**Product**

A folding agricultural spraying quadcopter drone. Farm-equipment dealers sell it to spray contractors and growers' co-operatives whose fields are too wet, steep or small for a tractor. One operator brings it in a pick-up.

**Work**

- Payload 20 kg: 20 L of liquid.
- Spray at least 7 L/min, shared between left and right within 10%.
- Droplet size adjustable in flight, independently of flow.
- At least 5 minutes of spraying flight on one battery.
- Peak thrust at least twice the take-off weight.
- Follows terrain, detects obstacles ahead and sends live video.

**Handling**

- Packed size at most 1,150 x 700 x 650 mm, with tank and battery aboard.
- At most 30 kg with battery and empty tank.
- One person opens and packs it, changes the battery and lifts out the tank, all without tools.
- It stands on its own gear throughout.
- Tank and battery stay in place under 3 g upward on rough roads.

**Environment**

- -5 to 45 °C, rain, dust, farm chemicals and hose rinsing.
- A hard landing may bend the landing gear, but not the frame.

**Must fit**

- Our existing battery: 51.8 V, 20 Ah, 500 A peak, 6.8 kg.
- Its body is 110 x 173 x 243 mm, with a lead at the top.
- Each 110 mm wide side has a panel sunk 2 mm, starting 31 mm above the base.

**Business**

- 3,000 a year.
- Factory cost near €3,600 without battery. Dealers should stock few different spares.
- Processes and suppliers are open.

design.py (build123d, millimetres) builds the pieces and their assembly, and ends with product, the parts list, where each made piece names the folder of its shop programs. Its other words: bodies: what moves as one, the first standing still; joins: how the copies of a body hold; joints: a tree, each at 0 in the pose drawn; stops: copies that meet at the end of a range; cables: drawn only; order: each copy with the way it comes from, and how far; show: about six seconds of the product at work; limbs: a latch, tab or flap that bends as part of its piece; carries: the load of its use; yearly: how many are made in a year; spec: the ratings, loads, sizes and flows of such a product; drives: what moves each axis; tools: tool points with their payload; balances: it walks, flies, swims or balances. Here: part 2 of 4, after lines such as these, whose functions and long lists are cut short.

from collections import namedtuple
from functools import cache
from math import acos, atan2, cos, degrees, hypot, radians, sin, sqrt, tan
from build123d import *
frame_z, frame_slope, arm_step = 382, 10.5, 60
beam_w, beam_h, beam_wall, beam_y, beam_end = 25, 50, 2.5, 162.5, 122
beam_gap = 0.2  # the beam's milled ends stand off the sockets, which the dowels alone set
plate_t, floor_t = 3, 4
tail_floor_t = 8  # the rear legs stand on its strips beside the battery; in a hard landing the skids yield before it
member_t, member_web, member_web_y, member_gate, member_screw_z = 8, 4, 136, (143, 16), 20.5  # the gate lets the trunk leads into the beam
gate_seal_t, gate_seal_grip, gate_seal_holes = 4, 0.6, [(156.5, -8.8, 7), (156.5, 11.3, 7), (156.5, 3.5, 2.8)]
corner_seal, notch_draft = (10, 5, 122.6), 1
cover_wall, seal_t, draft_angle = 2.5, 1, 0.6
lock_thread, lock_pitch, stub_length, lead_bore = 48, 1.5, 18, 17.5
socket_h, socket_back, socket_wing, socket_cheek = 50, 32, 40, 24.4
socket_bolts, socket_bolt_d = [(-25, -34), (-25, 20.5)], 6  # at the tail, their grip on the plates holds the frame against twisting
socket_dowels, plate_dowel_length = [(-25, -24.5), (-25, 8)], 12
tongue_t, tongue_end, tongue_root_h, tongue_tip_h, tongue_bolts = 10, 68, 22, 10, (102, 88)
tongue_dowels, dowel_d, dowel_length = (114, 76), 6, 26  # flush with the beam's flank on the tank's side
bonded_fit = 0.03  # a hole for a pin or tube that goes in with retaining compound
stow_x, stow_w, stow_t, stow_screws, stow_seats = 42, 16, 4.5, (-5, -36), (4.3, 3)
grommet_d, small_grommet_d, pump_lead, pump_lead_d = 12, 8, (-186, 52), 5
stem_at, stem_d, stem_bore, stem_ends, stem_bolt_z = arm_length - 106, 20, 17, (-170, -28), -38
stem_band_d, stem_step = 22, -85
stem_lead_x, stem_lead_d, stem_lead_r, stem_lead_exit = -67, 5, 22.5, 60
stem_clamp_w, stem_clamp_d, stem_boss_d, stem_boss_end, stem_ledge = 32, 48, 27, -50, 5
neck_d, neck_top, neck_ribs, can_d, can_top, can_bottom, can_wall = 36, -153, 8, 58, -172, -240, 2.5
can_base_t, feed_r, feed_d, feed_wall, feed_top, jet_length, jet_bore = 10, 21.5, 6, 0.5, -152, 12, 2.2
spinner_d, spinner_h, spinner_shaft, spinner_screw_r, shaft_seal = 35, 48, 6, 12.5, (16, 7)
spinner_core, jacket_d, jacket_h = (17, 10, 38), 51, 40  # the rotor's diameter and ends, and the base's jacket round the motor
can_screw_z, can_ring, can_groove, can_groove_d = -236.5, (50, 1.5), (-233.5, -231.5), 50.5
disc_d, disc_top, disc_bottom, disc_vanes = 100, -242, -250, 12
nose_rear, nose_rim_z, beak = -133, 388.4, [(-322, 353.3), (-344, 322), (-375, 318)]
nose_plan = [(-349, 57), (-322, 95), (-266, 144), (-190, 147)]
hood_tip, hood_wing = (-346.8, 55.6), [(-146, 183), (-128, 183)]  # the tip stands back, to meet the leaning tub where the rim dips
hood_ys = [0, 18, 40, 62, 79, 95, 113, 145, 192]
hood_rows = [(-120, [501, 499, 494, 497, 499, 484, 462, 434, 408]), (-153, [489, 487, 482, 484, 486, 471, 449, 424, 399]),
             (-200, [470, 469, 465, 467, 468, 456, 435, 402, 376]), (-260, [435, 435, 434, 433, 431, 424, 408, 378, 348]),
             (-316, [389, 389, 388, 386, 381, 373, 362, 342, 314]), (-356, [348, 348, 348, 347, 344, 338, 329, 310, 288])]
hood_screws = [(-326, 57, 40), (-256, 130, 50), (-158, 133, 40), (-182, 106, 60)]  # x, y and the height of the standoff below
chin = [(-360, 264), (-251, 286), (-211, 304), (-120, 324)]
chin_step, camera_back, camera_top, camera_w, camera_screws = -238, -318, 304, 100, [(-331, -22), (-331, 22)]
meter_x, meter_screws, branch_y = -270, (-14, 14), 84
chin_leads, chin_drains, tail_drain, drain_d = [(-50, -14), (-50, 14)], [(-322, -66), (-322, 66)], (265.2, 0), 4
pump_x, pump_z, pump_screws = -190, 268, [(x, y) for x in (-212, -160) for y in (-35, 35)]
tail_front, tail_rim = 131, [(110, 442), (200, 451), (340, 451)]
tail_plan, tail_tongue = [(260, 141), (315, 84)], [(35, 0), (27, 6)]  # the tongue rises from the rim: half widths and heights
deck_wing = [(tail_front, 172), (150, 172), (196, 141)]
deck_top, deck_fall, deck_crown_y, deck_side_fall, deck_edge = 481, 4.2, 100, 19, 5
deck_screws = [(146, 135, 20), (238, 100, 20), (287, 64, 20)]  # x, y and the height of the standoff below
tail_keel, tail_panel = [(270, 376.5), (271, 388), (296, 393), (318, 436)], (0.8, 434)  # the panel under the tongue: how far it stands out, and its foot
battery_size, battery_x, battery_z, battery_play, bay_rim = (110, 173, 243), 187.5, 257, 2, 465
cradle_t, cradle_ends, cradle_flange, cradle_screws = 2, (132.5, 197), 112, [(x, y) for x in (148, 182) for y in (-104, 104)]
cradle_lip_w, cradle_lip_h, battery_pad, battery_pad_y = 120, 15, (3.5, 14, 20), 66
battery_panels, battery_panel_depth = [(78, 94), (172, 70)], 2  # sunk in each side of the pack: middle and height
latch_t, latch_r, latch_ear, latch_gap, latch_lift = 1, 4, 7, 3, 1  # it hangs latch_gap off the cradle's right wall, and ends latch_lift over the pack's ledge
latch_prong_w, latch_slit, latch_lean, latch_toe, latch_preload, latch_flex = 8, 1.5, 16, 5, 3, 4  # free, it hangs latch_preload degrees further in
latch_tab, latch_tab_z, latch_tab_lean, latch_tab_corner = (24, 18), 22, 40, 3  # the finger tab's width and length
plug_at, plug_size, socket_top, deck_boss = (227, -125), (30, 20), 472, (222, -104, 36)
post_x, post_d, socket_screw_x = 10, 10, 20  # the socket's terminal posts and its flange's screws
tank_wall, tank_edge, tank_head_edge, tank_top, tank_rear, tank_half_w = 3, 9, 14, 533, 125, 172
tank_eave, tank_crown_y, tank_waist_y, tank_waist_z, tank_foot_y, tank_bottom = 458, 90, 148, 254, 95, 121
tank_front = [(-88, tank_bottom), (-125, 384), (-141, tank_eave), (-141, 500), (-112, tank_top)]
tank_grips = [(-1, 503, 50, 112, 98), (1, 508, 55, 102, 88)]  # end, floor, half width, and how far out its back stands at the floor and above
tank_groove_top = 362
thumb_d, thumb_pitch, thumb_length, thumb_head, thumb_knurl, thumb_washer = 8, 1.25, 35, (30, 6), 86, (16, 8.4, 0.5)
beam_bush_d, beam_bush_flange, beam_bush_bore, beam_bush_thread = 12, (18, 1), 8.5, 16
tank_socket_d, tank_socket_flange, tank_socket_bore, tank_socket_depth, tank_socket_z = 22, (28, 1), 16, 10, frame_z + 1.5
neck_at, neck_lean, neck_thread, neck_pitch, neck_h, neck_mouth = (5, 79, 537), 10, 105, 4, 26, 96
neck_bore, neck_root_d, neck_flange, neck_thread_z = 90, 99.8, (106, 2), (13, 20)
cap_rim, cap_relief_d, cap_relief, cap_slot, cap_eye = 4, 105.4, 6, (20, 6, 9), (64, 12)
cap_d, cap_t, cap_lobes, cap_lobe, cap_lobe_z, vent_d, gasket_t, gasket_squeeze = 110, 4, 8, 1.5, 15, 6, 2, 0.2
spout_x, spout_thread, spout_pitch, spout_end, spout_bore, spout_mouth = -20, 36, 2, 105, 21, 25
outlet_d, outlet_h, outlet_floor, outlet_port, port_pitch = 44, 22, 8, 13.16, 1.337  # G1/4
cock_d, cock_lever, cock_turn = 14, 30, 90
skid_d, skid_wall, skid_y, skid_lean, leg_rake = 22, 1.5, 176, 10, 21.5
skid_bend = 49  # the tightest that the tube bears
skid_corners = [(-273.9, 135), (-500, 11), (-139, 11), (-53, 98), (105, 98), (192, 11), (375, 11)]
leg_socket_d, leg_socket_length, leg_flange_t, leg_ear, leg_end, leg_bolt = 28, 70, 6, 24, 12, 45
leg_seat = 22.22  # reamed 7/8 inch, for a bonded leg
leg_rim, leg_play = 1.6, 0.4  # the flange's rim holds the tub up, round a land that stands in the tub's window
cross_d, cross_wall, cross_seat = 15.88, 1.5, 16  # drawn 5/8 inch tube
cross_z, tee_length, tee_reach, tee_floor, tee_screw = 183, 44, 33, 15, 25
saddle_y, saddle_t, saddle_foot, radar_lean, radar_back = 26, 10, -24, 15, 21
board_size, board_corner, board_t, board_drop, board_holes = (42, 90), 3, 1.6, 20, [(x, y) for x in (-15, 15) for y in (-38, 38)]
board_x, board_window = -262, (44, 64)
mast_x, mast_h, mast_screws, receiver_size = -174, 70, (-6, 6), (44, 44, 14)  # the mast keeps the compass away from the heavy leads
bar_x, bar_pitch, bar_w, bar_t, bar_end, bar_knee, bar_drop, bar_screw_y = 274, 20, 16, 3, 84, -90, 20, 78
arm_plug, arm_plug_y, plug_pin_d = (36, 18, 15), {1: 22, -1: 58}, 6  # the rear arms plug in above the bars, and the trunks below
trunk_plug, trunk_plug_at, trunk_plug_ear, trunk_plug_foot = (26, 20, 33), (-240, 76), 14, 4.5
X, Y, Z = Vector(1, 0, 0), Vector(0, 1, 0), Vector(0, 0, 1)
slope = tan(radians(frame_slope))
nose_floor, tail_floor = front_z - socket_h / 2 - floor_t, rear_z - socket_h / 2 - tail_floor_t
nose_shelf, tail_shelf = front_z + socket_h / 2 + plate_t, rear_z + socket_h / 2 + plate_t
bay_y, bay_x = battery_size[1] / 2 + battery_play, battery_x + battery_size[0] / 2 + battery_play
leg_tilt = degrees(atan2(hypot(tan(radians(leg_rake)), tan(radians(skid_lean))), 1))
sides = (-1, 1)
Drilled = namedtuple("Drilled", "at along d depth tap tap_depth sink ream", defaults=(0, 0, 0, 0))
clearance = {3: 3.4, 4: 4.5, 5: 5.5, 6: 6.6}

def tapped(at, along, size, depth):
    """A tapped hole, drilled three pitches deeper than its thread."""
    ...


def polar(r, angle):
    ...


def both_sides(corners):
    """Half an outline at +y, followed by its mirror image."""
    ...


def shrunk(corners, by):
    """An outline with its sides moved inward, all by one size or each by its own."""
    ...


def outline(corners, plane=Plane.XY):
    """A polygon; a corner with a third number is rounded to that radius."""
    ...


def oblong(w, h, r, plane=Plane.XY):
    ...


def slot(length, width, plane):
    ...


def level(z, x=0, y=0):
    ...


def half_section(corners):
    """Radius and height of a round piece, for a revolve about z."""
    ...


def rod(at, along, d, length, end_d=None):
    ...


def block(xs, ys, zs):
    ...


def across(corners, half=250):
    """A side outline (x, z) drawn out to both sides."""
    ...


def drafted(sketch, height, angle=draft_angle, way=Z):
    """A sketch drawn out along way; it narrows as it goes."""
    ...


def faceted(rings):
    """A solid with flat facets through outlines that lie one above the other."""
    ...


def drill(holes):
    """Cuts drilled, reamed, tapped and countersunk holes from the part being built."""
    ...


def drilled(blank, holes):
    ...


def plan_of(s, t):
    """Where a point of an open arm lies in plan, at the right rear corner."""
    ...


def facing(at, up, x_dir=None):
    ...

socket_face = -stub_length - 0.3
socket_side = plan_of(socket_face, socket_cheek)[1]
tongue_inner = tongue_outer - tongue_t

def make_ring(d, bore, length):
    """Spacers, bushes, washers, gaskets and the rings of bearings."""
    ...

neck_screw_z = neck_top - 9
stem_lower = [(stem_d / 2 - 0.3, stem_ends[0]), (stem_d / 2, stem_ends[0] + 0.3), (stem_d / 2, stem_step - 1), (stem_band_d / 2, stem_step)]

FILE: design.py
stem_upper = [(stem_d / 2 - 0.3, stem_ends[1]), (stem_d / 2, stem_ends[1] - 0.3), (stem_d / 2, stem_boss_end - 0.5), (stem_band_d / 2, stem_boss_end - 1.5)]


def stem_holes():
    return [Drilled((stem_d / 2, 0, stem_bolt_z), -X, clearance[4], stem_d + 3), Drilled((stem_d / 2, 0, neck_screw_z), -X, 2.8, 5)]


def make_stem():
    """It keeps the tube's full size just below the clamp, where it bends most."""
    with BuildPart() as stem:
        revolve(half_section([(stem_bore / 2, stem_ends[0]), *stem_lower, *stem_upper[::-1], (stem_bore / 2, stem_ends[1])]), Axis.Z)
        drill(stem_holes())
    return stem.part


can_bore, can_base_top = can_d - 2 * can_wall, can_bottom + can_base_t


def atomiser_housing_blank():
    with BuildPart() as can:
        revolve(half_section([(can_bore / 2, can_bottom), (can_d / 2, can_bottom), (can_d / 2 - 0.7, can_top, 3), (neck_d / 2, can_top), (neck_d / 2 - 0.3, neck_top, 1),
                              (neck_d / 2 - 2.5, neck_top), (neck_d / 2 - 2.8, can_top), (stem_d / 2 + 2.7, can_top), (stem_d / 2 + 2.4, neck_top + 2), (stem_d / 2 + 0.35, neck_top + 2),
                              (stem_d / 2 + 0.1, stem_ends[0]), (0, stem_ends[0]), (0, stem_ends[0] - can_wall), (stem_d / 2 - 1, stem_ends[0] - can_wall), (stem_d / 2, can_top - can_wall),
                              (can_bore / 2 - 0.7, can_top - can_wall)]), Axis.Z)
        rib = drafted(oblong(2.6, 4, 0.8, level(can_top, neck_d / 2 - 0.3)), neck_top - can_top - 2, 1)
        with PolarLocations(0, neck_ribs, 180 / neck_ribs):
            add(rib)
    return can.part


def atomiser_housing_holes():
    return [*(Drilled((neck_d / 2, 0, neck_screw_z), -X, d, depth) for d, depth in ((7, 5.3), (3.6, 10))), Drilled((0, feed_r, can_top), -Z, feed_d + 0.1, 5),
            Drilled((0, -stem_lead_r, can_top), -Z, stem_lead_d + 0.1, 5),
            *(Drilled((side * can_d / 2, 0, can_screw_z), -X * side, clearance[3], 5) for side in sides)]


def make_atomiser_housing():
    return drilled(atomiser_housing_blank(), atomiser_housing_holes())


can_base_d, seal_seat, shaft_way = can_bore - 0.6, (shaft_seal[0], shaft_seal[1] + 0.3), spinner_shaft + 1
jacket_top, jacket_bore = can_base_top + jacket_h, spinner_d + 0.1
jacket_outside = [(jacket_d / 2 - 0.3, jacket_top), (jacket_d / 2, jacket_top - 0.3), (jacket_d / 2, can_base_top + 1), (can_base_d / 2, can_base_top - 0.5)]
jacket_inside = [(jacket_bore / 2 + 0.3, jacket_top), (jacket_bore / 2, jacket_top - 0.3), (jacket_bore / 2, can_base_top),
                 (seal_seat[0] / 2 + 0.5, can_base_top), (seal_seat[0] / 2, can_base_top - 0.5), (seal_seat[0] / 2, can_base_top - seal_seat[1])]


def atomiser_base_holes():
    return [Drilled((0, feed_r, jacket_top), -Z, feed_d + 0.1, jacket_top - can_bottom + 3), *(Drilled((0, side * spinner_screw_r, can_bottom), Z, clearance[3], can_base_t + 3, sink=6.9) for side in sides),
            *(tapped((side * can_base_d / 2, 0, can_screw_z), -X * side, 3, 7) for side in sides)]


def make_atomiser_base():
    """The motor sits in its jacket in thermal paste, and the feed tube is bonded through its whole height with thermal epoxy, so that the spray liquid cools it.
    At 4 L/min the liquid takes 2.9 W/K and the air 1 W/K: 150 W of loss warm the motor's case by 40 K. Less flow is less load."""
    with BuildPart() as base:
        revolve(half_section([(shaft_way / 2, can_bottom), (can_base_d / 2, can_bottom), *zip((can_base_d / 2, can_groove_d / 2, can_groove_d / 2, can_base_d / 2), sorted(can_groove * 2)),
                              *jacket_outside[::-1], *jacket_inside, (shaft_way / 2, can_base_top - seal_seat[1])]), Axis.Z)
        drill(atomiser_base_holes())
    return base.part


feed_length = feed_top - can_bottom + 1


def make_feed_tube():
    return make_ring(feed_d, feed_d - 2 * feed_wall, feed_length)


def make_metering_jet():
    """Its collar lies on the feed tube at z = 0. At 1 L/min it drops 0.15 bar, five times the scatter of the anti-drip valves, so both sides get the same flow."""
    with BuildPart() as jet:
        revolve(half_section([(jet_bore / 2, -6), (feed_d / 2 - feed_wall - 0.05, -6), (feed_d / 2 - feed_wall - 0.05, 0), (feed_d / 2, 0), (feed_d / 2, 2), (2.5, 2), (2.5, 7), (3.2, 7), (2.3, jet_length),
                              (1.8, jet_length), (1.8, -2), (jet_bore / 2, -3)]), Axis.Z)
    return jet.part


def make_shaft_seal():
    """Its closed side lies on z = 0, and its lip faces the wet side."""
    r, h, w = spinner_shaft / 2, (shaft_seal[0] - spinner_shaft) / 2, shaft_seal[1]
    case = [(0.93, 0), (1, 0.1), (1, 0.9), (0.93, 1), (0.76, 1), (0.72, 0.95), (0.72, 0.28)]
    lip = [(0.3, 0.28), (0.25, 0.42), (0.3, 0.56), (0.3, 0.95), (0.23, 0.95), (0, 0.72), (0.205, 0.28), (0.22, 0)]
    with BuildPart() as seal:
        revolve(half_section([*((r + a * h, b * w) for a, b in case), *((r + a * w, b * w) for a, b in lip)]), Axis.Z)
    return seal.part


disc_floor, shaft_flat = disc_top - 4, spinner_shaft / 2 - 0.5


def make_atomiser_disc():
    """The liquid falls into the well, where vanes bring it up to speed; it climbs the side and leaves over the rim."""
    with BuildPart() as vane:
        revolve(half_section([(12, disc_floor), (feed_r + 3, disc_floor), (can_d / 2 + 1, disc_top), (15, disc_top)]), Axis.Z)
        add(drafted(oblong(can_d / 2 + 4, 1.4, 0, level(disc_floor, can_d / 4 + 4)), 5, 2), mode=Mode.INTERSECT)
    with BuildPart() as disc:
        revolve(half_section([(0, can_bottom - 1), (5, can_bottom - 1), (5.2, disc_floor), (feed_r + 3, disc_floor), (can_d / 2 + 1, disc_top), (disc_d / 2 - 0.2, disc_top), (disc_d / 2, disc_bottom),
                              (disc_d / 2 - 2, disc_bottom), (disc_d / 2 - 2.3, disc_top - 2), (can_d / 2 + 2, disc_top - 2), (feed_r + 4, disc_floor - 2), (0, disc_floor - 2)]), Axis.Z)
        with PolarLocations(0, disc_vanes):
            add(vane.part)
        with BuildSketch(level(disc_floor - 2)):
            Circle(spinner_shaft / 2 + 0.03)
            with Locations((shaft_flat + 0.03, 0)):
                Rectangle(2, 6, align=(Align.MIN, Align.CENTER), mode=Mode.SUBTRACT)
        extrude(amount=10, mode=Mode.SUBTRACT)
    return disc.part


def make_spinner_stator():
    """Its windings lie against its case."""
    d, low, high = spinner_core
    with BuildPart() as stator:
        add(rod((0, 0, can_base_top), Z, spinner_d, spinner_h))
        add(block((-3.5, 3.5), (-15, -stem_lead_r - 2.8), (jacket_top + 1, can_base_top + spinner_h)))  # socket of its lead
        add([rod((0, 0, can_base_top), Z, spinner_shaft + 0.06, spinner_h), rod((0, 0, can_base_top + low - 0.1), Z, d + 0.8, high - low + 0.2)], mode=Mode.SUBTRACT)
        for side in sides:
            add(rod((0, side * spinner_screw_r, can_base_top), Z, 3, 7), mode=Mode.SUBTRACT)
    return stator.part


def make_spinner_rotor():
    d, low, high = spinner_core
    with BuildPart() as rotor:
        add([rod((0, 0, disc_floor - 2), Z, spinner_shaft, can_base_top + spinner_h - disc_floor), rod((0, 0, can_base_top + low), Z, d, high - low)])
        add(block((shaft_flat, 5), (-5, 5), (disc_bottom, can_bottom - 1)), mode=Mode.SUBTRACT)
        add(rod((0, 0, disc_floor - 2), Z, 3, 8), mode=Mode.SUBTRACT)
    return rotor.part


# ---------------------------------------------------------------- frame

beam_frame = Pos(0, 0, frame_z) * Rot(0, -frame_slope, 0)
beam_hose_clips = (-66, 86)


def on_beam(x, z, side=-1):
    """A point of the frame on a flank of the beam, in the beam's own frame."""
    p = (beam_frame.inverse() * Pos(x, 0, z)).position
    return p.X, side * beam_w / 2, p.Z


def beam_joint_holes():
    """Both walls are drilled, so that one beam serves on either side."""
    return [*(Drilled(on_beam(end * x, frame_z + end * arm_step / 2), Y, clearance[6], beam_w + 3) for end in sides for x in tongue_bolts),
            *(Drilled(on_beam(end * x, frame_z + end * arm_step / 2), Y, dowel_d - 0.2, beam_w + 4, ream=dowel_d + bonded_fit) for end in sides for x in tongue_dowels)]


beam_bush_hole = Drilled(on_beam(0, frame_z), Y, beam_bush_d - 0.2, beam_w + 6, ream=beam_bush_d + bonded_fit)


def beam_holes():
    """For the stowage clips and the hose's clips."""
    return [*(tapped(on_beam(end * stow_x, frame_z + end * (arm_step / 2 + z), side), -Y * side, 3, beam_wall + 1.5) for end in sides for z in stow_screws for side in sides),
            *(tapped((x, 0, -beam_h / 2), Z, 3, beam_wall + 1.5) for x in beam_hose_clips)]


beam_length = 2 * (beam_end - beam_gap) / cos(radians(frame_slope))


def make_side_beam():
    with BuildPart() as beam:
        with BuildSketch(Plane.YZ):
            Rectangle(beam_w, beam_h)
            Rectangle(beam_w - 2 * beam_wall, beam_h - 2 * beam_wall, mode=Mode.SUBTRACT)
        extrude(amount=beam_length, both=True)
        add(across([(end * beam_length / 2 + z * slope, z) for end, z in ((-1, -beam_h), (1, -beam_h), (1, beam_h), (-1, beam_h))]), mode=Mode.INTERSECT)
        drill([*beam_joint_holes(), beam_bush_hole, *beam_holes()])
    return beam.part


beam_bush_outside = [(beam_bush_d / 2 - 0.5, -beam_w), (beam_bush_d / 2, 0.5 - beam_w), (beam_bush_d / 2, 0), (beam_bush_flange[0] / 2, 0), (beam_bush_flange[0] / 2, beam_bush_flange[1])]
beam_bush_mouth = Drilled((0, 0, beam_bush_flange[1]), -Z, beam_bush_bore, beam_bush_flange[1] + beam_w - beam_bush_thread + 0.3 * beam_bush_bore)


def make_beam_bush():
    """Bonded through both walls of the beam, its flange outside on z = 0. It carries the tank's thumb screw, and keeps the leads off the thread."""
    with BuildPart() as bush:
        revolve(half_section([(thumb_d / 2, -beam_w), *beam_bush_outside, (thumb_d / 2, beam_bush_flange[1])]), Axis.Z)
        drill([beam_bush_mouth])
    return bush.part


def member_outline():
    half = [(tongue_inner, socket_h / 2), (tongue_inner, member_gate[1]), (*member_gate, 4)]
    return outline([*both_sides(half), *((-x, -y, *r) for x, y, *r in both_sides(half))])


def member_holes():
    return [tapped((side * tongue_inner, k * member_screw_z, member_t / 2), -X * side, 4, 11) for side in sides for k in sides]


def make_cross_member():
    """It ties the left socket to the right one against the arms' lift, and is thinned where the tank passes."""
    with BuildPart() as member:
        extrude(member_outline(), amount=member_t)
        add(block((-member_web_y, member_web_y), (-socket_h, socket_h), (member_web, member_t)), mode=Mode.SUBTRACT)
        drill(member_holes())
    return member.part


def gate_seal_outline():
    y, h, r = member_gate[0] - gate_seal_grip, member_gate[1] + gate_seal_grip, 4 + gate_seal_grip
    return [(tongue_inner + gate_seal_grip, -h), (tongue_inner + gate_seal_grip, h), (y, h, r), (y, -h, r)]


def make_gate_seal():
    """Squeezed in the gate and against the beam's end, it keeps out what spills in the tank's well, and holds the leads off the cut edge."""
    with BuildPart() as seal:
        extrude(outline(gate_seal_outline()), amount=gate_seal_t)
        add([rod((x, y, 0), Z, d, gate_seal_t) for x, y, d in gate_seal_holes], mode=Mode.SUBTRACT)
    return seal.part


def make_pad(w, d, h):
    """Self-adhesive sponge, stuck on x = 0."""
    with BuildPart() as pad:
        Box(w, d, h, align=(Align.MIN, Align.CENTER, Align.CENTER))
    return pad.part


def leg_point(end, side, z):
    """The middle of a leg at height z."""
    x, z0 = skid_corners[0 if end < 0 else -1]
    return Vector(x - end * (z - z0) * tan(radians(leg_rake)), side * (skid_y - (z - skid_d / 2) * tan(radians(skid_lean))), z)


def leg_top(end, side):
    return leg_point(end, side, (nose_floor if end < 0 else tail_floor) - cover_wall)


def leg_way(end, side):
    return (leg_point(end, side, 0) - leg_top(end, side)).normalized()


def leg_screws(end):
    tops = [(leg_top(end, side), Vector(leg_way(end, side).X, leg_way(end, side).Y).normalized()) for side in sides]
    return [((top + out * k * leg_ear).X, (top + out * k * leg_ear).Y) for top, out in tops for k in sides]


def socket_screws(end, spots=socket_bolts):
    return [(end * plan_of(s, t)[0], side * plan_of(s, t)[1]) for side in sides for s, t in spots]


nose_dowels = socket_screws(-1, socket_dowels)


def socket_screw_holes(end):
    return [(*c, clearance[socket_bolt_d]) for c in socket_screws(end)]


def mirrored(spots):
    return [(x, side * y, *rest) for x, y, *rest in spots for side in sides]


def corner_lobe(end):
    """The part of a plate's outline that covers an arm socket."""
    return [(end * x, y, r) for x, y, r in ((141, 126.5, 1), (129, 126.5, 3), (124, 135, 3), (124, socket_side - 0.5, 2), (*plan_of(socket_face, socket_cheek - 0.4), 2), (*plan_of(socket_face, 1.5 - socket_wing), 3))]


Plate = namedtuple("Plate", "t corners holes taps windows dowels", defaults=((),))
laser_hole = 1  # a hole narrower than this share of its plate's thickness is drilled
tail_notch = [(bay_x + 5, bay_y + 5, 3), (141, bay_y + 5, 3)]
trunk_plug_screws = mirrored([(trunk_plug_at[0], trunk_plug_at[1] + k * trunk_plug_ear) for k in sides])
socket_posts, flange_screws = ([(plug_at[0] + k * x, plug_at[1]) for k in sides] for x in (post_x, socket_screw_x))
bar_screws = mirrored([(bar_x + k * bar_pitch / 2, bar_screw_y) for k in sides])

plates = {
    "Nose floor plate": Plate(floor_t, both_sides([*corner_lobe(-1), (-258, 137, 8), (-312, 89, 8), (-336, 56, 8)]),
                              socket_screw_holes(-1) + [(*c, clearance[5]) for c in leg_screws(-1)] + [(*c, clearance[4]) for c in pump_screws] + [(*pump_lead, grommet_d)],
                              [c[:2] for c in mirrored(hood_screws[:2])] + trunk_plug_screws, [(-285, 0, 62, 110), (-186, 0, 30, 76), (-172, -80, 40, 32), (-172, 80, 40, 32)], nose_dowels),
    "Electronics tray": Plate(plate_t, both_sides([*corner_lobe(-1), (-228, 118, 8), (-270, 106, 8), (-294, 56, 8)]),
                              socket_screw_holes(-1) + [(mast_x, y, clearance[3]) for y in mast_screws],
                              [c[:2] for c in mirrored(hood_screws[2:])] + [(board_x + x, y) for x, y in board_holes], [(board_x, 0, *board_window), *mirrored([(*trunk_plug_at, 44, 42)])], nose_dowels),
    "Tail floor plate": Plate(tail_floor_t, both_sides([*tail_notch, *corner_lobe(1), (183.5, 133.5, 3), (256, 133.5, 5), (264, 124, 5)]),
                              socket_screw_holes(1) + [(*c, clearance[5]) for c in leg_screws(1)] + [(*c, clearance[4]) for c in cradle_screws], [], []),
    "Tail top plate": Plate(plate_t, both_sides([*tail_notch, *corner_lobe(1), (196, 136, 5), (257, 136, 5), (305, 84, 5)]),
                            socket_screw_holes(1) + [(*c, post_d + 1) for c in socket_posts],
                            [c[:2] for c in mirrored(deck_screws)] + bar_screws + flange_screws, [(bar_x, 0, 42, 96)]),
}


def plate_sketch(name):
    with BuildSketch() as sketch:
        add(outline(plates[name].corners))
        for x, y, d in plates[name].holes:
            if d >= laser_hole * plates[name].t:
                with Locations((x, y)):
                    Circle(d / 2, mode=Mode.SUBTRACT)
        for x, y, w, h in plates[name].windows:
            add(oblong(w, h, 6, level(0, x, y)), mode=Mode.SUBTRACT)
    return sketch.sketch


def plate_holes(name):
    t = plates[name].t
    return [*(tapped((x, y, t), -Z, 3, t + 1.5) for x, y in plates[name].taps), *(Drilled((x, y, t), -Z, d, t + 3) for x, y, d in plates[name].holes if d < laser_hole * t),
            *(Drilled((x, y, t), -Z, dowel_d - 0.2, t + 4, ream=dowel_d + bonded_fit) for x, y in plates[name].dowels)]


def make_plate(name):
    with BuildPart() as plate:
        extrude(plate_sketch(name), amount=plates[name].t)
        drill(plate_holes(name))
    return plate.part


cradle_y, cradle_h, cradle_r, cradle_slot_w = bay_y - 0.5, tail_floor - cover_wall - battery_z, 2, 9
cradle_slots = [(x, z, h) for x in (143, 164, 185) for z, h in ((36, 52), (88, 34))]  # x, height above the floor, length


def make_battery_cradle():
    """The battery stands on z = 0, between two lips."""
    t, r = cradle_t, cradle_r
    front, rear = (battery_x + end * (battery_size[0] / 2 + r) for end in sides)
    half = [(cradle_y, 0, r), (cradle_y, cradle_h, r + t), (cradle_flange, cradle_h), (cradle_flange, cradle_h - t), (cradle_y + t, cradle_h - t, r), (cradle_y + t, -t, r + t)]
    with BuildPart() as cradle:
        extrude(outline(half[::-1] + [(-c[0], *c[1:]) for c in half], Plane.YZ.offset(cradle_ends[0])), amount=cradle_ends[1] - cradle_ends[0])
        add(across([(front - t, cradle_lip_h), (front - t, -t, r + t), (rear + t, -t, r + t), (rear + t, cradle_lip_h), (rear, cradle_lip_h), (rear, 0, r), (front, 0, r), (front, cradle_lip_h)], cradle_lip_w / 2))
        for x, z, h in cradle_slots:
            extrude(slot(h, cradle_slot_w, Plane((x, 0, z), x_dir=Z, z_dir=Y)), amount=cradle_flange, both=True, mode=Mode.SUBTRACT)
        for x, y in cradle_screws:
            add(rod((x, y, 0), Z, clearance[4], cradle_h), mode=Mode.SUBTRACT)
    return cradle.part


latch_screws, latch_prongs = [(x, y) for x, y in cradle_screws if y > 0], sorted({x for x, _, _ in cradle_slots})[1:]
latch_x, latch_w, latch_ends = sum(latch_prongs) / 2, latch_prongs[1] - latch_prongs[0] + latch_prong_w, (latch_screws[0][0] - latch_ear, latch_screws[1][0] + latch_ear)
latch_y, latch_toe_y, latch_top = cradle_y + cradle_t + latch_gap, battery_size[1] / 2 - battery_panel_depth, cradle_h - cradle_t
latch_tip = battery_panels[0][0] - battery_panels[0][1] / 2 + latch_lift
latch_root, latch_knee = latch_top - latch_t - latch_r, latch_tip + latch_toe + (latch_y - latch_toe_y) / tan(radians(latch_lean))
latch_fork, latch_tab_top, latch_tongue_w = latch_knee + 4, latch_tab_z + 6, latch_w - 2 * (latch_prong_w + latch_slit)


def make_battery_latch():
    """A leaf spring under the cradle's right flange. Its two prongs lean in through the wall's slots, and the pack pushes them aside as it goes down.
    They then stand over the lower edge of the pack's sunk panel, and follow the pack through its play; a lifting pack draws them further in. A finger on the tab frees it."""
    t, r, side = latch_t, latch_r, Plane.YZ.offset(latch_x)
    ankle, drop, rise = latch_tip + latch_toe, t * tan(radians(latch_lean / 2)), t * tan(radians(latch_tab_lean / 2))
    out, down = polar(1, latch_tab_lean - 90)
    tab_y, tab_z = latch_y + out * latch_tab[1], latch_tab_z + down * latch_tab[1]
    with BuildPart() as latch:
        extrude(outline([(cradle_flange, latch_top), (latch_y, latch_top, r + t), (latch_y, latch_knee, r), (latch_toe_y, ankle, r + t), (latch_toe_y, latch_tip), (latch_toe_y + t, latch_tip),
                         (latch_toe_y + t, ankle - drop, r), (latch_y + t, latch_knee - drop, r + t), (latch_y + t, latch_top - t, r), (cradle_flange, latch_top - t)], side), amount=latch_ends[1] - latch_ends[0], both=True)
        add(across([(latch_ends[0], latch_top), (latch_ends[0], latch_root), (latch_x - latch_w / 2, latch_fork), (latch_x - latch_w / 2, 0), (latch_ends[1], 0), (latch_ends[1], latch_top)]), mode=Mode.INTERSECT)
        add(block((latch_prongs[0] + latch_prong_w / 2, latch_prongs[1] - latch_prong_w / 2), (0, cradle_flange), (0, latch_fork)), mode=Mode.SUBTRACT)
        add([rod((latch_x + k * (latch_tongue_w + latch_slit) / 2, 0, latch_fork), Y, latch_slit, cradle_flange) for k in sides], mode=Mode.SUBTRACT)
        add(block((latch_x - latch_tongue_w / 2, latch_x + latch_tongue_w / 2), (latch_y, latch_y + t), (latch_tab_top, latch_fork)))
        extrude(outline([(latch_y, latch_tab_top), (latch_y, latch_tab_z, r + t), (tab_y, tab_z), (tab_y - down * t, tab_z + out * t), (latch_y + t, latch_tab_z + rise, r), (latch_y + t, latch_tab_top)], side), amount=latch_tab[0] / 2, both=True)
        fillet([e for e in latch.edges() if abs(e.length - t) < 0.01 and e.center().Z < tab_z + t], latch_tab_corner)
        add([rod((x, y, latch_top), -Z, clearance[4], t) for x, y in latch_screws], mode=Mode.SUBTRACT)
    return latch.part


# ---------------------------------------------------------------- covers


def nose_rim(x):
    return nose_rim_z + (x - nose_rear) * slope


nose_rim_line = [(-100, nose_rim(-100)), (beak[0][0], nose_rim(beak[0][0])), *beak[1:]]


def under(line, drop=0):
    """All that lies below a rim."""
    return across([*((x, z - drop) for x, z in line), (line[-1][0], 200), (line[0][0], 200)])


def under_nose_rim(drop=0):
    return under(nose_rim_line, drop)


def under_tail_rim(drop=0):
    half = [(y, tail_rim[-1][1] + h - drop) for y, h in [(tail_tongue[0][0], -5), *tail_tongue]]
    return under(tail_rim, drop) + Solid.extrude(outline(half + [(-y, z) for y, z in reversed(half)], Plane.YZ.offset(tail_plan[-1][0] - 10)).face(), X * 35)


def rounded(solid, r):
    """The same with its upright corners rounded."""
    return solid.fillet(r, [e for e in solid.edges() if abs((e % 0.5).Z) > 0.8])


def hood_crown(inset):
    """All that lies below the hood's top: three ridges that fade toward the nose, and hollow flanks."""
    def steep(values, places, k):
        a, b = max(k - 1, 0), min(k + 1, len(places) - 1)
        return (values[b] - values[a]) / (places[b] - places[a])
    sections, xs = [], [x for x, _ in hood_rows]
    for i, (x, zs) in enumerate(hood_rows):
        half = [(y, z - inset * sqrt(1 + steep(zs, hood_ys, k) ** 2 + steep([row[k] for _, row in hood_rows], xs, i) ** 2)) for k, (y, z) in enumerate(zip(hood_ys, zs))]
        points = [Vector(x, -y, z) for y, z in half[:0:-1]] + [Vector(x, y, z) for y, z in half]
        foot = [points[-1], Vector(x, hood_ys[-1], 250), Vector(x, -hood_ys[-1], 250), points[0]]
        sections.append(Wire([Edge.make_spline(points, parameters=[p.Y for p in points]), *(Edge.make_line(a, b) for a, b in zip(foot, foot[1:]))]))
    return Solid.make_loft(sections)


hood_seats = [(x, y, (nose_floor + floor_t if k < 4 else nose_shelf) + h) for k, (x, y, h) in enumerate(mirrored(hood_screws))]
deck_seats = [(x, y, tail_shelf + h) for x, y, h in mirrored(deck_screws)]
well_d, well_floor = 6.6, 2


def wells(seats, inset):
    """Sunk seats for the cover screws."""
    return [rod((x, y, z + well_floor * (1 - inset / cover_wall)), Z, well_d + 1.4 * inset, 40, well_d + 1.4 * inset + 1.5) for x, y, z in seats]


@cache
def hood_body(inset):
    plan = both_sides([hood_tip, *nose_plan[1:], *hood_wing])
    with BuildPart() as body:
        add(rounded(faceted([[(x, y, nose_rim(x) + h) for x, y in shrunk(plan, inset + h * 0.03)] for h in (-45, 130)]), 6))
        add(hood_crown(inset), mode=Mode.INTERSECT)
        add(across([(nose_rear - inset - (z - nose_rim_z) * slope, z) for z in (330, 530)] + [(-90, 530), (-90, 330)]), mode=Mode.SUBTRACT)
        add(wells(hood_seats, inset), mode=Mode.SUBTRACT)
    return body.part


def make_hood():
    with BuildPart() as hood:
        add(hood_body(0))
        add(hood_body(cover_wall), mode=Mode.SUBTRACT)
        add(under_nose_rim(), mode=Mode.SUBTRACT)
        add([rod((x, y, z - 1), Z, clearance[3], 4) for x, y, z in hood_seats], mode=Mode.SUBTRACT)
    return hood.part


chin_frame = Pos(chin[1][0], 0, chin[1][1]) * Rot(0, -degrees(atan2(chin[1][1] - chin[0][1], chin[1][0] - chin[0][0])), 0)
meter_frame = chin_frame * Pos(meter_x - chin[1][0], 0, 0)
chin_screws = [meter_frame * Pos(0, y, 0) for y in (*meter_screws, -branch_y, branch_y)]


@cache
def nose_tub_body(inset):
    plan = both_sides([*nose_plan[:-1], (nose_rear, nose_plan[-1][1])])
    leans = [12, 10, 3.5, 3.5, 3.5, 10, 12, 9]
    with BuildPart() as body:
        add(faceted([[(x, y, nose_rim(x) + h) for x, y in shrunk(plan, [inset + k for k in by])] for h, by in ((-95, leans), (-42, [1.6] * 8), (21, [-0.8] * 8))]))
        fillet([e for e in body.edges() if abs((e % 0.5).Z) > 0.8], 5 - inset)
        add(across([*((x, z + inset * 1.03) for x, z in chin), (chin[-1][0], 200), (chin[0][0], 200)]), mode=Mode.SUBTRACT)
        z = nose_floor - cover_wall + inset
        add(faceted([[(x, y, h) for x, y in both_sides([(chin_step - inset - lean, 140.5 + inset + lean / 4), (-100, 140.5 + inset + lean / 4)])] for h, lean in ((z - 50, 4), (z, 0))]), mode=Mode.SUBTRACT)
        add(drafted(oblong(80 + 2 * inset, camera_w + 8 + 2 * inset, 5 + inset, level(camera_top + inset - 50, camera_back - 38)), 50, 2), mode=Mode.SUBTRACT)
    return body.part


def socket_notches(end, floor):
    """The tubs' corners are open for the arm sockets."""
    notch = [(110, 126), (173, 124), plan_of(-stub_length + 1.5, -socket_wing - 2), plan_of(-stub_length + 1.5, 0), (110, 177)]
    return [drafted(outline([(end * x, side * y) for x, y in notch], level(floor - 25)), 110, -notch_draft) for side in sides]


def nose_tub_pins():
    """The holes in its floor."""
    spots = [*((x, y, clearance[4]) for x, y in pump_screws + camera_screws), (*pump_lead, grommet_d),
             *((p.position.X, p.position.Y, 5.2) for p in chin_screws), *((*c, drain_d) for c in chin_drains), (camera_screws[0][0], 0, 8), (meter_x - 4, 0, 8)]
    return [*(rod((x, y, 250), Z, d, 80) for x, y, d in spots), *leg_windows(-1)]


def tub_shell(body, notches):
    with BuildPart() as shell:
        add(body(0))
        add(body(cover_wall), mode=Mode.SUBTRACT)
        add(notches, mode=Mode.SUBTRACT)
    return shell.part


def nose_tub_blank():
    with BuildPart() as tub:
        add(tub_shell(nose_tub_body, socket_notches(-1, nose_floor)))
        add(under_nose_rim(seal_t), mode=Mode.INTERSECT)
        add(nose_tub_pins(), mode=Mode.SUBTRACT)
    return tub.part


def nose_tub_holes():
    """For the grommets of the radars' leads, square to the chin."""
    return [Drilled((chin_frame * Pos(x, y, 0)).position, way_of(chin_frame, Z), small_grommet_d, 7) for x, y in chin_leads]


def make_nose_tub():
    return drilled(nose_tub_blank(), nose_tub_holes())


def make_rim_seal(end, inner=False):
    """The sockets' notches part a tub's rim in two runs: an outer one, and an inner one that faces the tank."""
    body, floor, under_rim = (nose_tub_body, nose_floor, under_nose_rim) if end < 0 else (tail_tub_body, tail_floor, under_tail_rim)
    with BuildPart() as seal:
        add(tub_shell(body, socket_notches(end, floor)))
        add(under_rim(), mode=Mode.INTERSECT)
        add(under_rim(seal_t), mode=Mode.SUBTRACT)
    return min(seal.solids(), key=lambda run: abs(run.center().X) * (1 if inner else -1))


def battery_bay(inset, z, way):
    """The opening for the battery, narrowest at the rim."""
    with BuildSketch(level(z)) as bay:
        add(oblong(2 * (bay_x - 100 + inset), 2 * (bay_y + inset), 12 + inset, level(0, 100)))
    return drafted(bay.sketch, 100, -1, way)


@cache
def deck_body(inset):
    plan = both_sides([*deck_wing, *tail_plan])
    with BuildPart() as body:
        add(rounded(faceted([[(x, y, z) for x, y in shrunk(plan, inset + (z - tail_rim[1][1]) * 0.05)] for z in (430, 500)]), 6))
        top = Plane((tail_front, 0, deck_top - inset), z_dir=(sin(radians(deck_fall)), 0, cos(radians(deck_fall))))
        split(bisect_by=top, keep=Keep.BOTTOM)
        boss = body.part & rod((*deck_boss[:2], deck_top - 30), Z, 2 * (deck_boss[2] + 8 - inset), 30, 2 * (deck_boss[2] - 2 - inset))  # a land round the battery's socket, level from side to side
        for side in sides:
            up = Vector(0.02, side * tan(radians(deck_side_fall)), 1).normalized()
            split(bisect_by=Plane(Vector(tail_front, side * deck_crown_y, deck_top) - up * inset, z_dir=up), keep=Keep.BOTTOM)
        add(boss)
        rim = both_sides([(tail_plan[0][0] - 60, tail_plan[0][1]), *tail_plan])
        for (x0, y0), (x1, y1) in zip(rim, rim[1:]):
            up = (Vector(y0 - y1, x1 - x0).normalized() * 0.8 + Z).normalized()
            split(bisect_by=Plane(Vector(x1, y1, tail_rim[1][1] + 2 * deck_edge) - up * inset, z_dir=up), keep=Keep.BOTTOM)
        add(battery_bay(inset, 430, Z), mode=Mode.SUBTRACT)
        add(wells(deck_seats, inset), mode=Mode.SUBTRACT)
    return body.part


def plug_window():
    return drafted(oblong(plug_size[0] + 4.6, plug_size[1] + 4.6, 5, level(490, plug_at[0], plug_at[1])), 38, 1, -Z)


def make_deck():
    with BuildPart() as deck:
        add(deck_body(0))
        add(deck_body(cover_wall), mode=Mode.SUBTRACT)
        add(under_tail_rim(), mode=Mode.SUBTRACT)
        add([plug_window(), *(rod((x, y, z - 1), Z, clearance[3], 4) for x, y, z in deck_seats)], mode=Mode.SUBTRACT)
    return deck.part


@cache
def tail_tub_body(inset):
    plan = both_sides([(tail_front, tail_plan[0][1]), *tail_plan])
    leans = [3.5, 5, 3, 5, 3.5, 1.5]
    with BuildPart() as body:
        add(rounded(faceted([[(x, y, tail_rim[1][1] + h) for x, y in shrunk(plan, [inset - k * h / 70 for k in leans])] for h in (-80, 10)]), 6 - inset))
        add(across(shrunk([(100, tail_keel[0][1]), *tail_keel, (tail_keel[-1][0], 480), (100, 480)], inset)), mode=Mode.INTERSECT)
        add(battery_bay(inset, bay_rim, -Z), mode=Mode.SUBTRACT)
    return body.part


def tail_tub_pins():
    return [*(rod((x, y, 370), Z, d, 20) for x, y, d in [*((*c, clearance[4]) for c in cradle_screws), (*tail_drain, drain_d)]), *leg_windows(1)]


def make_tail_tub():
    with BuildPart() as tub:
        add(tub_shell(tail_tub_body, socket_notches(1, tail_floor)))
        (proud, foot), x, y = tail_panel, tail_plan[-1][0], tail_tongue[0][0]
        add(faceted([[(u, v, z) for u, v in both_sides([(x - 1.5 + lean, y + lean), (x + proud + lean, y + lean)])] for z, lean in ((foot, -0.7), (foot + 26, 0.4))]))
        add(under_tail_rim(seal_t), mode=Mode.INTERSECT)
        add(tail_tub_pins(), mode=Mode.SUBTRACT)
    return tub.part


# ---------------------------------------------------------------- tank

neck_frame = Pos(*neck_at) * Rot(-neck_lean, 0, 0)


def tank_lump(plan, front, side, inset, edge=tank_edge):
    """What three outlines, seen from above, from the front and from the side, have in common, with round edges."""
    with BuildPart() as lump:
        extrude(outline(shrunk(both_sides(plan), edge), level(100)), amount=500)
        extrude(outline(shrunk(front + [(-y, z) for y, z in reversed(front)], edge), Plane.YZ), amount=200, both=True, mode=Mode.INTERSECT)
        add(across(shrunk(side, edge)), mode=Mode.INTERSECT)
        offset(amount=edge - inset, kind=Kind.ARC)
    return lump.part


def inside_corners(solid):
    """The edges where two faces meet in a hollow."""
    beside = {}
    for face in solid.faces():
        for edge in face.edges():
            beside.setdefault(edge, []).append(face)
    turns = {edge: faces[0].normal_at(edge @ 0.5) - faces[-1].normal_at(edge @ 0.5) for edge, faces in beside.items()}
    return [edge for edge, turn in turns.items() if turn.length > 0.14 and solid.is_inside(edge @ 0.5 + turn.normalized() * 0.3)]


@cache
def tank_body(inset):
    """Head above the beams, waist between them and foot; the head's shoulders lie on the beams."""
    def shoulder(x):
        return x, frame_z + beam_h / 2 / cos(radians(frame_slope)) + x * slope
    (x0, z0), (x1, z1) = tank_front[:2]
    def front(z, back=0):
        return x0 + (x1 - x0) * (z - z0) / (z1 - z0) + back, z
    with BuildPart() as body:
        add(tank_lump([(-150, 98), (-88, tank_half_w), (90, tank_half_w), (tank_rear + 10, 118)], [(tank_half_w + 5, 350), (tank_half_w + 5, tank_eave - 5), (tank_crown_y, tank_top)],
                      [shoulder(x1), *tank_front[2:4], (tank_front[4][0] + 5, tank_top + 6), (tank_rear - 25, tank_top + 6), (tank_rear, tank_top - 18), shoulder(tank_rear)], inset, tank_head_edge))
        add(tank_lump([(-135, 92), (-80, tank_waist_y), (78, tank_waist_y), (135, 92)], [(tank_waist_y - 26, tank_waist_z - 16), (tank_waist_y + 4, tank_waist_z + 4), (tank_waist_y + 4, 460)],
                      [front(200, 1), front(z1, 1), (x1 + 1, 450), (tank_rear - 1, 450), (tank_rear - 1, 330), (70, 200)], inset))
        add(tank_lump([(-140, tank_foot_y), (100, tank_foot_y), (140, tank_foot_y - 35)], [(tank_foot_y - 30, tank_bottom), (tank_foot_y + 5, tank_bottom + 24), (tank_foot_y + 5, 380)],
                      [front(100, 2), front(370, 2), (tank_rear - 2, 370), (tank_rear - 2, 166), (0, 100)], inset))
        for end, floor, half, low, high in tank_grips:
            grip = faceted([[(end * x, y, z) for x, y in both_sides([(170, w + inset), (back - inset, w + inset)])] for z, w, back in ((floor - inset, half, low), (550, half + 10, high))])
            add(grip.fillet(6 + inset, grip.edges()), mode=Mode.SUBTRACT)
        for side in sides:
            add(rod((6, side * (tank_waist_y + 12), 200), Z, 40 + 2 * inset, tank_groove_top - 200 + inset), mode=Mode.SUBTRACT)
        seat = cap_d / 2 - 1
        add(Solid.revolve(half_section([(0, -42), (seat + 42 * tan(radians(neck_lean + 2)) - inset, -42), (seat - 0.8 * inset, -inset), (0, -inset)]).face(), 360, Axis.Z).moved(neck_frame))
        fillet([e for e in inside_corners(body.part) if not 340 < (e @ 0.5).Z < tank_eave], 4 + inset)
        if inset:
            fillet(inside_corners(body.part), inset)
    return body.part


mouth_depth = tank_wall + 1
tank_holes = [Drilled((spout_x, 0, tank_bottom), Z, spout_mouth, 14), *(Drilled((0, side * tank_waist_y, tank_socket_z), -Y * side, tank_socket_d, 13) for side in sides)]


def make_tank():
    with BuildPart() as tank:
        add(tank_body(0))
        add(tank_body(tank_wall), mode=Mode.SUBTRACT)
        add(rod((0, 0, 1), -Z, neck_mouth, mouth_depth + 1).moved(neck_frame), mode=Mode.SUBTRACT)
        drill(tank_holes)
    return tank.part


neck_outside = [(neck_root_d / 2, neck_h), (neck_root_d / 2, neck_thread_z[1] + 2), (neck_thread / 2, neck_thread_z[1]), (neck_thread / 2, neck_thread_z[0]), (neck_root_d / 2, neck_thread_z[0]),
                (neck_root_d / 2, neck_flange[1]), (neck_flange[0] / 2, neck_flange[1]), (neck_flange[0] / 2, 0)]
weld_grip = 0.04  # a spigot rubs in its mouth, and melts into it


def make_filler_neck():
    """Spin-welded into the tank's mouth, by its spigot and its flange."""
    spigot = (neck_mouth + weld_grip) / 2
    with BuildPart() as neck:
        revolve(half_section([(neck_bore / 2, neck_h), *neck_outside, (spigot, 0), (spigot, -tank_wall), (neck_bore / 2, -tank_wall)]), Axis.Z)
    return neck.part


spout_flange, spout_root_d, thread_relief = tank_bottom - spout_end - 2, spout_thread - 2.8, 3.15


def make_spout():
    """Spin-welded into the tank's floor; its mouth lies on z = 0."""
    root, top = spout_root_d / 2, tank_bottom - spout_end
    with BuildPart() as spout:
        revolve(half_section([(spout_bore / 2, 0), (spout_thread / 2 - 1.3, 0), (spout_thread / 2, 1.3), (spout_thread / 2, spout_flange - thread_relief), (root, spout_flange - thread_relief), (root, spout_flange),
                              (outlet_d / 2, spout_flange), (outlet_d / 2, top), ((spout_mouth + weld_grip) / 2, top), ((spout_mouth + weld_grip) / 2, top + tank_wall), (spout_bore / 2, top + tank_wall)]), Axis.Z)
    return spout.part


tank_socket_end = tank_socket_flange[1] - tank_socket_depth - tank_wall
tank_socket_outside = [(tank_socket_flange[0] / 2 - 0.5, tank_socket_flange[1]), (tank_socket_flange[0] / 2, tank_socket_flange[1] - 0.5), (tank_socket_flange[0] / 2, 0),
                       ((tank_socket_d + weld_grip) / 2, 0), ((tank_socket_d + weld_grip) / 2, tank_socket_end)]


def make_tank_socket():
    """Spin-welded into the tank's waist behind a beam, its flange outside on z = 0. The thumb screw's end stands clear in it until the tank lifts."""
    floor = tank_socket_end + tank_wall
    with BuildPart() as socket:
        revolve(half_section([(0, floor), (tank_socket_bore / 2, floor), (tank_socket_bore / 2, tank_socket_flange[1]), *tank_socket_outside, (0, tank_socket_end)]), Axis.Z)
    return socket.part


cap_depth, cap_core_d = neck_h + gasket_t * (1 - gasket_squeeze), neck_thread - 1.08 * neck_pitch
cap_h, cap_thread_z = cap_depth + cap_t, (neck_thread_z[0], neck_h - cap_relief)


def cap_slots():
    """The two windows in its skirt, for a strap."""
    return [block((side * (cap_relief_d / 2 - 2), side * cap_d), (-cap_slot[0] / 2, cap_slot[0] / 2), cap_slot[1:]) for side in sides]


def tank_cap_blank():
    """The middle hole takes the vent valve, and the ear a tether. Its rim stays clear of the tank, so that the gasket alone stops it."""
    with BuildPart() as cap:
        revolve(half_section([(cap_core_d / 2, cap_thread_z[0]), (cap_relief_d / 2, cap_thread_z[0]), (cap_relief_d / 2 + 0.1, cap_rim), (cap_d / 2, cap_rim), (cap_d / 2 + 0.3, cap_lobe_z), (cap_d / 2, cap_h, 3), (13, cap_h), (12, cap_h + 1.5), (7, cap_h + 1.5), (6.5, cap_h), (vent_d / 2, cap_h), (vent_d / 2, cap_depth + 1.5),
                              (neck_bore / 2, cap_depth + 1.5), (neck_bore / 2 + 0.4, cap_depth), (cap_core_d / 2 - 0.2, cap_depth)]), Axis.Z)
        with BuildSketch(level(cap_lobe_z)) as lobe:
            Circle(cap_d / 2 + cap_lobe)
            add(outline([(cap_d / 2 - 4.5, -16), (cap_d / 2 + 6, -7), (cap_d / 2 + 6, 7), (cap_d / 2 - 4.5, 16)]), mode=Mode.INTERSECT)
            Circle(cap_d / 2 - 1, mode=Mode.SUBTRACT)
        with PolarLocations(0, cap_lobes):
            add(drafted(lobe.sketch, cap_h - cap_lobe_z - 3.5, 1))
        with BuildSketch(level(cap_h - 1)) as wing:
            with BuildLine():
                arc = ThreePointArc((-36, 33), (0, 22), (36, 33))
            SlotArc(arc, 3.6)
        with PolarLocations(0, 2):
            add(drafted(wing.sketch, 7, 4))
        with BuildPart(mode=Mode.PRIVATE) as ear:
            for side in sides:
                add(drafted(oblong(4, 24, 0, level(cap_lobe_z, 0, cap_d / 2 + 10)), 16, 1, Z * side))
            add(rod((-5, cap_eye[0] - 1.5, cap_lobe_z), X, cap_eye[1] + 9, 10), mode=Mode.INTERSECT)
        add(ear.part)
        add(cap_slots(), mode=Mode.SUBTRACT)
    return cap.part


cap_eye_hole = Drilled((3, cap_eye[0], cap_lobe_z), -X, cap_eye[1], 10)


def make_tank_cap():
    """It comes off in one and three quarter turns."""
    with BuildPart() as cap:
        add(tank_cap_blank())
        revolve(half_section([(0, cap_thread_z[0]), (neck_thread / 2, cap_thread_z[0]), (neck_thread / 2, cap_thread_z[1]), (cap_relief_d / 2, cap_thread_z[1]), (cap_relief_d / 2, neck_h), (0, neck_h)]), Axis.Z, mode=Mode.SUBTRACT)
        drill([cap_eye_hole])
    return cap.part


cap_gasket_size = (cap_core_d, neck_bore - 2, gasket_t)


def make_cap_gasket():
    return make_ring(*cap_gasket_size)


def make_vent_valve():
    """A duckbill: its flange lies on z = 0, and its lips let air in and no liquid out."""
    r, wall = vent_d / 2, cap_t - 1.5
    with BuildPart() as valve:
        revolve(half_section([(r - 0.9, 1.2), (r + 2.5, 1.2, 0.5), (r + 2.5, 0), (r, 0), (r, -wall), (r + 0.6, -wall), (r - 0.3, -wall - 2), (0.8, -wall - 8), (0, -wall - 8), (0, -wall - 7), (r - 0.9, -wall - 1)]), Axis.Z)
    return valve.part


outlet_z, strainer_seat = spout_end - gasket_t * (1 - gasket_squeeze) - outlet_floor, 20


def make_tank_outlet():
    with BuildPart() as outlet:
        revolve(half_section([(outlet_port / 2, 0), (outlet_d / 2 - 1, 0), (outlet_d / 2, 1), (outlet_d / 2, outlet_h), (spout_thread / 2, outlet_h), (spout_thread / 2, outlet_floor + thread_relief),
                              (spout_thread / 2 + 0.2, outlet_floor + thread_relief), (spout_thread / 2 + 0.2, outlet_floor), (outlet_port / 2, outlet_floor)]), Axis.Z)
    return outlet.part


def make_strainer():
    """Its rubber flange seals the outlet against the spout."""
    with BuildPart() as strainer:
        revolve(half_section([(7, 0), (spout_thread / 2 - 1.3, 0), (spout_thread / 2 - 1.3, gasket_t), (strainer_seat / 2, gasket_t), (strainer_seat / 2, 40), (0, 40), (0, 39), (9, 39), (9, gasket_t), (7, gasket_t)]), Axis.Z)
        with Locations(*[Pos(0, 0, 22) * Rot(0, 0, a) for a in (0, 60, 120)]):
            Box(30, 5, 26, mode=Mode.SUBTRACT)  # mesh windows
    return strainer.part


elbow_drop, elbow_reach, cock_top, cock_bottom, lever_w, lever_t = 17.5, 30, -9, -28, 8, 4


def make_outlet_elbow():
    """The body of an angle cock; two pegs stop the lever."""
    with BuildPart() as elbow:
        with BuildSketch():
            RegularPolygon(8, 6, major_radius=False)
        extrude(amount=-5.5)
        add([rod((0, 0, 0), Z, outlet_port, 7), rod((0, 0, -5.5), -Z, 19, -cock_bottom - 5.5), rod((0, 0, -elbow_drop), -X, 18, elbow_reach), rod((0, 0, cock_bottom), Z, 24, 2)])
        add([rod((*peg, cock_bottom), -Z, 3, lever_t) for peg in ((-8, lever_w / 2 + 1.5), (lever_w / 2 + 1.5, -8))])
        add([rod((0, 0, cock_top), Z, 8.4, 30), rod((0, 0, -elbow_drop), -X, 8.4, 12), rod((-10, 0, -elbow_drop), -X, 12.2, elbow_reach)], mode=Mode.SUBTRACT)
        add([rod((0, 0, cock_top), -Z, cock_d, cock_top - cock_bottom), rod((0, 0, cock_bottom + 2), Z, cock_d + 2, 2)], mode=Mode.SUBTRACT)
    return elbow.part


def make_outlet_cock():
    with BuildPart() as cock:
        add([rod((0, 0, cock_top), -Z, cock_d, cock_top - cock_bottom + lever_t), rod((0, 0, cock_bottom + 2), Z, cock_d + 2, 2)])
        extrude(oblong(cock_lever, lever_w, 2, level(cock_bottom - 0.3, -cock_lever / 2)), amount=0.3 - lever_t)
        add([rod((0, 0, -elbow_drop - 4.5), Z, 8.4, 30), rod((0, 0, -elbow_drop), -X, 8.4, 12)], mode=Mode.SUBTRACT)
    return cock.part


# ---------------------------------------------------------------- landing gear


def leg_frame(end, side):
    """On the leg's axis at the tub, z down the leg and x outward."""
    way = leg_way(end, side)
    return facing(leg_top(end, side), way, Z - way * Z.dot(way))


def tee_frame(side):
    way = leg_way(-1, side)
    return facing(leg_point(-1, side, cross_z), way, -Y * side + way * (way.Y * side))


tee_branch = (tee_frame(1).inverse() * Pos(leg_point(-1, 1, cross_z) - Y)).position


def skid_path(side):
    """The corners of the tube's middle line, and the radius of each bend."""
    ends = [leg_top(end, side) + leg_way(end, side) * leg_end for end in sides]
    corners = [Vector(x, leg_point(1, side, z).Y, z) for x, z in skid_corners]
    return [ends[0], *corners, ends[1]], [skid_bend] * len(corners)


def bends(corners, radii):
    """The start and end of each bend of a line, with its heading there."""
    for a, b, c, r in zip(corners, corners[1:], corners[2:], radii):
        u, v = (b - a).normalized(), (c - b).normalized()
        back = r * tan(acos(min(u.dot(v), 1)) / 2)
        yield (b - u * back, u), (b + v * back, v)


def way_of(frame, local):
    return (frame * Pos(local)).position - frame.position


def skid_holes(side):
    bolts = [leg_frame(end, side) * Pos(0, 0, leg_bolt) for end in sides]
    return [*(Drilled((f * Pos(0, skid_d / 2, 0)).position, way_of(f, -Y), clearance[4], skid_d + 3) for f in bolts),
            Drilled((tee_frame(side) * Pos(-skid_d / 2, 0, 0)).position, way_of(tee_frame(side), X), 2.8, 4)]

def make_skid(side):
    corners, radii = skid_path(side)
    with BuildPart() as skid:
        with BuildLine() as path:
            last = corners[0]
            for (start, heading), (stop, _) in bends(corners, radii):
                Line(last, start)
                TangentArc(start, stop, tangent=heading)
                last = stop
            Line(last, corners[-1])
        with BuildSketch(Plane(corners[0], z_dir=corners[1] - corners[0])):
            Circle(skid_d / 2)
            Circle(skid_d / 2 - skid_wall, mode=Mode.SUBTRACT)
        sweep(path=path.line)
        drill(skid_holes(side))
    return skid.part


leg_flange = Rot(0, -leg_tilt, 0)  # its z points down from the tub's floor


def leg_pad(inset, plane, stretch=1):
    """The outline of the leg socket's flange, seen along the leg; stretched, it lies in the tub's floor."""
    reach, flank = leg_ear * cos(radians(leg_tilt)) + 8, leg_socket_d / 2 + 2.4
    corners = [(reach + 8, 0, 7), (7, flank, 10), (-7, flank, 10), (-reach - 10, 0, 7), (-7, -flank, 10), (7, -flank, 10)]
    return outline([(x * stretch, y, c[2] - inset) for (x, y), c in zip(shrunk(corners, inset), corners)], plane)


def leg_windows(end):
    """The holes in a tub's floor that the sockets' lands stand in."""
    skew = cover_wall * tan(radians(leg_tilt))
    floors = [Plane(leg_frame(end, side) * leg_flange * Pos(-skew / 4, 0, 1)) for side in sides]
    return [drafted(leg_pad(leg_rim - leg_play, floor, (1 + skew / leg_socket_d) / cos(radians(leg_tilt))), cover_wall + 2, -1) for floor in floors]


def leg_socket_blank():
    """Its land bears on the frame's plate, so that the screws clamp metal on metal, with 8 mm of thread."""
    with BuildPart() as land:
        add(drafted(leg_pad(leg_rim - 0.35, level(20)), 45, 1, -Z))
        add(block((-60, 60), (-60, 60), (-cover_wall, 0)).moved(leg_flange), mode=Mode.INTERSECT)
    with BuildPart() as socket:
        add(drafted(leg_pad(0, level(-20)), 45, 1))
        add(block((-60, 60), (-60, 60), (0, leg_flange_t)).moved(leg_flange), mode=Mode.INTERSECT)
        add(rod((0, 0, -10), Z, leg_socket_d + 1.6, leg_socket_length + 10, leg_socket_d - 0.6))
        add(block((-60, 60), (-60, 60), (-30, 0)).moved(leg_flange), mode=Mode.SUBTRACT)
        add(land.part)
        add([rod((0, 0, leg_end), Z, skid_d - 1.6, leg_socket_length - leg_end, skid_d - 0.5), rod((0, 0, -10), Z, skid_d + 2, leg_end + 10, 19)], mode=Mode.SUBTRACT)
    return socket.part


def leg_socket_holes():
    return [*(tapped((leg_flange * Pos(k * leg_ear, 0, -cover_wall)).position, way_of(leg_flange, Z), 5, cover_wall + leg_flange_t + 2) for k in sides),
            Drilled((0, 0, leg_socket_length), -Z, skid_d, leg_socket_length - leg_end + 0.3 * skid_d, ream=leg_seat), Drilled((0, leg_socket_d / 2 + 1, leg_bolt), -Y, clearance[4], leg_socket_d + 4)]


def make_leg_socket():
    return drilled(leg_socket_blank(), leg_socket_holes())


tee_d, tee_branch_d = 28, 21


def tee_cores():
    """The leg's bore, and a lead for the branch's drill, square to it."""
    return [rod((0, 0, -tee_length / 2), Z, skid_d + 0.3, tee_length, skid_d + 0.9), rod((0, 0, tee_branch.Z * (tee_floor + tee_reach) / 2), X, 12, tee_reach + 10, 12.6)]


def leg_tee_blank():
    with BuildPart() as tee:
        Cylinder(tee_d / 2, tee_length)
        add(rod((0, 0, 0), tee_branch, tee_branch_d, tee_reach))
        add(tee_cores(), mode=Mode.SUBTRACT)
    return tee.part


def leg_tee_holes():
    return [Drilled(tee_branch * tee_reach, -tee_branch, cross_seat, tee_reach - tee_floor + 5), Drilled((-tee_d / 2, 0, 0), X, 3.6, 5), Drilled(tee_branch * tee_screw + Y * tee_branch_d / 2, -Y, 3.6, 5)]


def make_leg_tee():
    return drilled(leg_tee_blank(), leg_tee_holes())


cross_at = leg_point(-1, 1, cross_z)
cross_half = cross_at.Y - tee_floor


def cross_tube_holes():
    return [Drilled(Y * side * (cross_at.Y - tee_screw) + way_of(tee_frame(side), Y) * cross_d / 2, way_of(tee_frame(side), -Y), 2.8, 4) for side in sides]


def make_cross_tube():
    with BuildPart() as tube:
        with BuildSketch(Plane.XZ):
            Circle(cross_d / 2)
            Circle(cross_d / 2 - cross_wall, mode=Mode.SUBTRACT)
        extrude(amount=cross_half, both=True)
        drill(cross_tube_holes())
    return tube.part


radar_screw_v, radar_screw_x, saddle_web = 27, 19, 8


def on_radar(out, up):
    """A point of the saddle's outline, measured from the front radar's back."""
    (a, b), (c, d) = polar(radar_back - out, 180 - radar_lean), polar(up, 90 - radar_lean)
    return a + c, b + d


def saddle_outline():
    return outline([(-27, saddle_foot, 2), (25, saddle_foot, 2), (25, saddle_foot + saddle_web, 2), (13, saddle_foot + saddle_web, 1), (13, 11, 12), (*on_radar(saddle_web, 16), 3),
                    (*on_radar(saddle_web, 42), 2), (*on_radar(0, 42), 2), (*on_radar(0, -12), 2)])


def saddle_holes():
    z = saddle_t / 2
    return [Drilled((0, 0, saddle_t), -Z, cross_seat, saddle_t + 7), tapped((0, saddle_foot, z), Y, 4, -saddle_foot - 5),
            Drilled((radar_screw_x, saddle_foot, z), Y, clearance[4], saddle_web + 3), Drilled((*on_radar(0, radar_screw_v), z), (*polar(1, -radar_lean), 0), clearance[4], saddle_web + 3)]


def make_radar_saddle():
    with BuildPart() as saddle:
        extrude(saddle_outline(), amount=saddle_t)
        drill(saddle_holes())
    return saddle.part


# ---------------------------------------------------------------- power board and bought units


def make_power_board():
    with BuildPart() as board:
        extrude(oblong(*board_size, board_corner), amount=board_t)
        with Locations(*board_holes):
            Hole(1.6)
    return board.part


bar_z = tail_shelf - plate_t - bar_drop - bar_t


def bar_sketch(pole):
    """A bus bar: -1 is the inner, plus one. It runs across the tail, and round the battery's well to its post."""
    x, (post, y), w, mitre = bar_x + pole * bar_pitch / 2, socket_posts[pole > 0], bar_w / 2, tan(radians(22.5))
    knee, lane = (bar_knee, y) if pole > 0 else (bar_knee + bar_pitch * mitre, y + bar_pitch)
    bend = x + lane - knee
    foot = [(post - w, lane - w, 3), (post - w, lane + w, 3)] if pole > 0 else [(post + w, lane - w, 1), (post + w, y - w, 3), (post - w, y - w, 3), (post - w, lane + w, 8)]
    with BuildSketch() as sketch:
        add(outline([(x - w, bar_end, 3), (x + w, bar_end, 3), (x + w, knee - w * mitre, 8), (bend + w * mitre, lane - w, 8), *foot, (bend - w * mitre, lane + w, 8), (x - w, knee + w * mitre, 8)]))
        for u, v, d in [(post, y, clearance[5]), *mirrored([(x, bar_screw_y, clearance[3]), *((x, v, plug_pin_d) for v in arm_plug_y.values())])]:
            with Locations((u, v)):
                Circle(d / 2, mode=Mode.SUBTRACT)
    return sketch.sketch


def make_bus_bar(pole):
    """48 mm2 of copper: 2.5 A/mm2 in hover, and 9 A/mm2 for the seconds of full thrust.
    Tinned, then insulated with epoxy powder; the lands that are masked for plugs and posts are sealed with silicone once they are joined."""
    with BuildPart() as bar:
        extrude(bar_sketch(pole), amount=bar_t)
    return bar.part


def make_arm_plug():
    w, d, h = arm_plug
    with BuildPart() as plug:
        extrude(outline([(-w / 2, -d / 2), (w / 2 - 4, -d / 2), (w / 2, 4 - d / 2), (w / 2, d / 2 - 4), (w / 2 - 4, d / 2), (-w / 2, d / 2)]), amount=h)
        add([rod((pole * bar_pitch / 2, 0, 0), -Z, plug_pin_d - 0.1, bar_t) for pole in sides])
    return plug.part
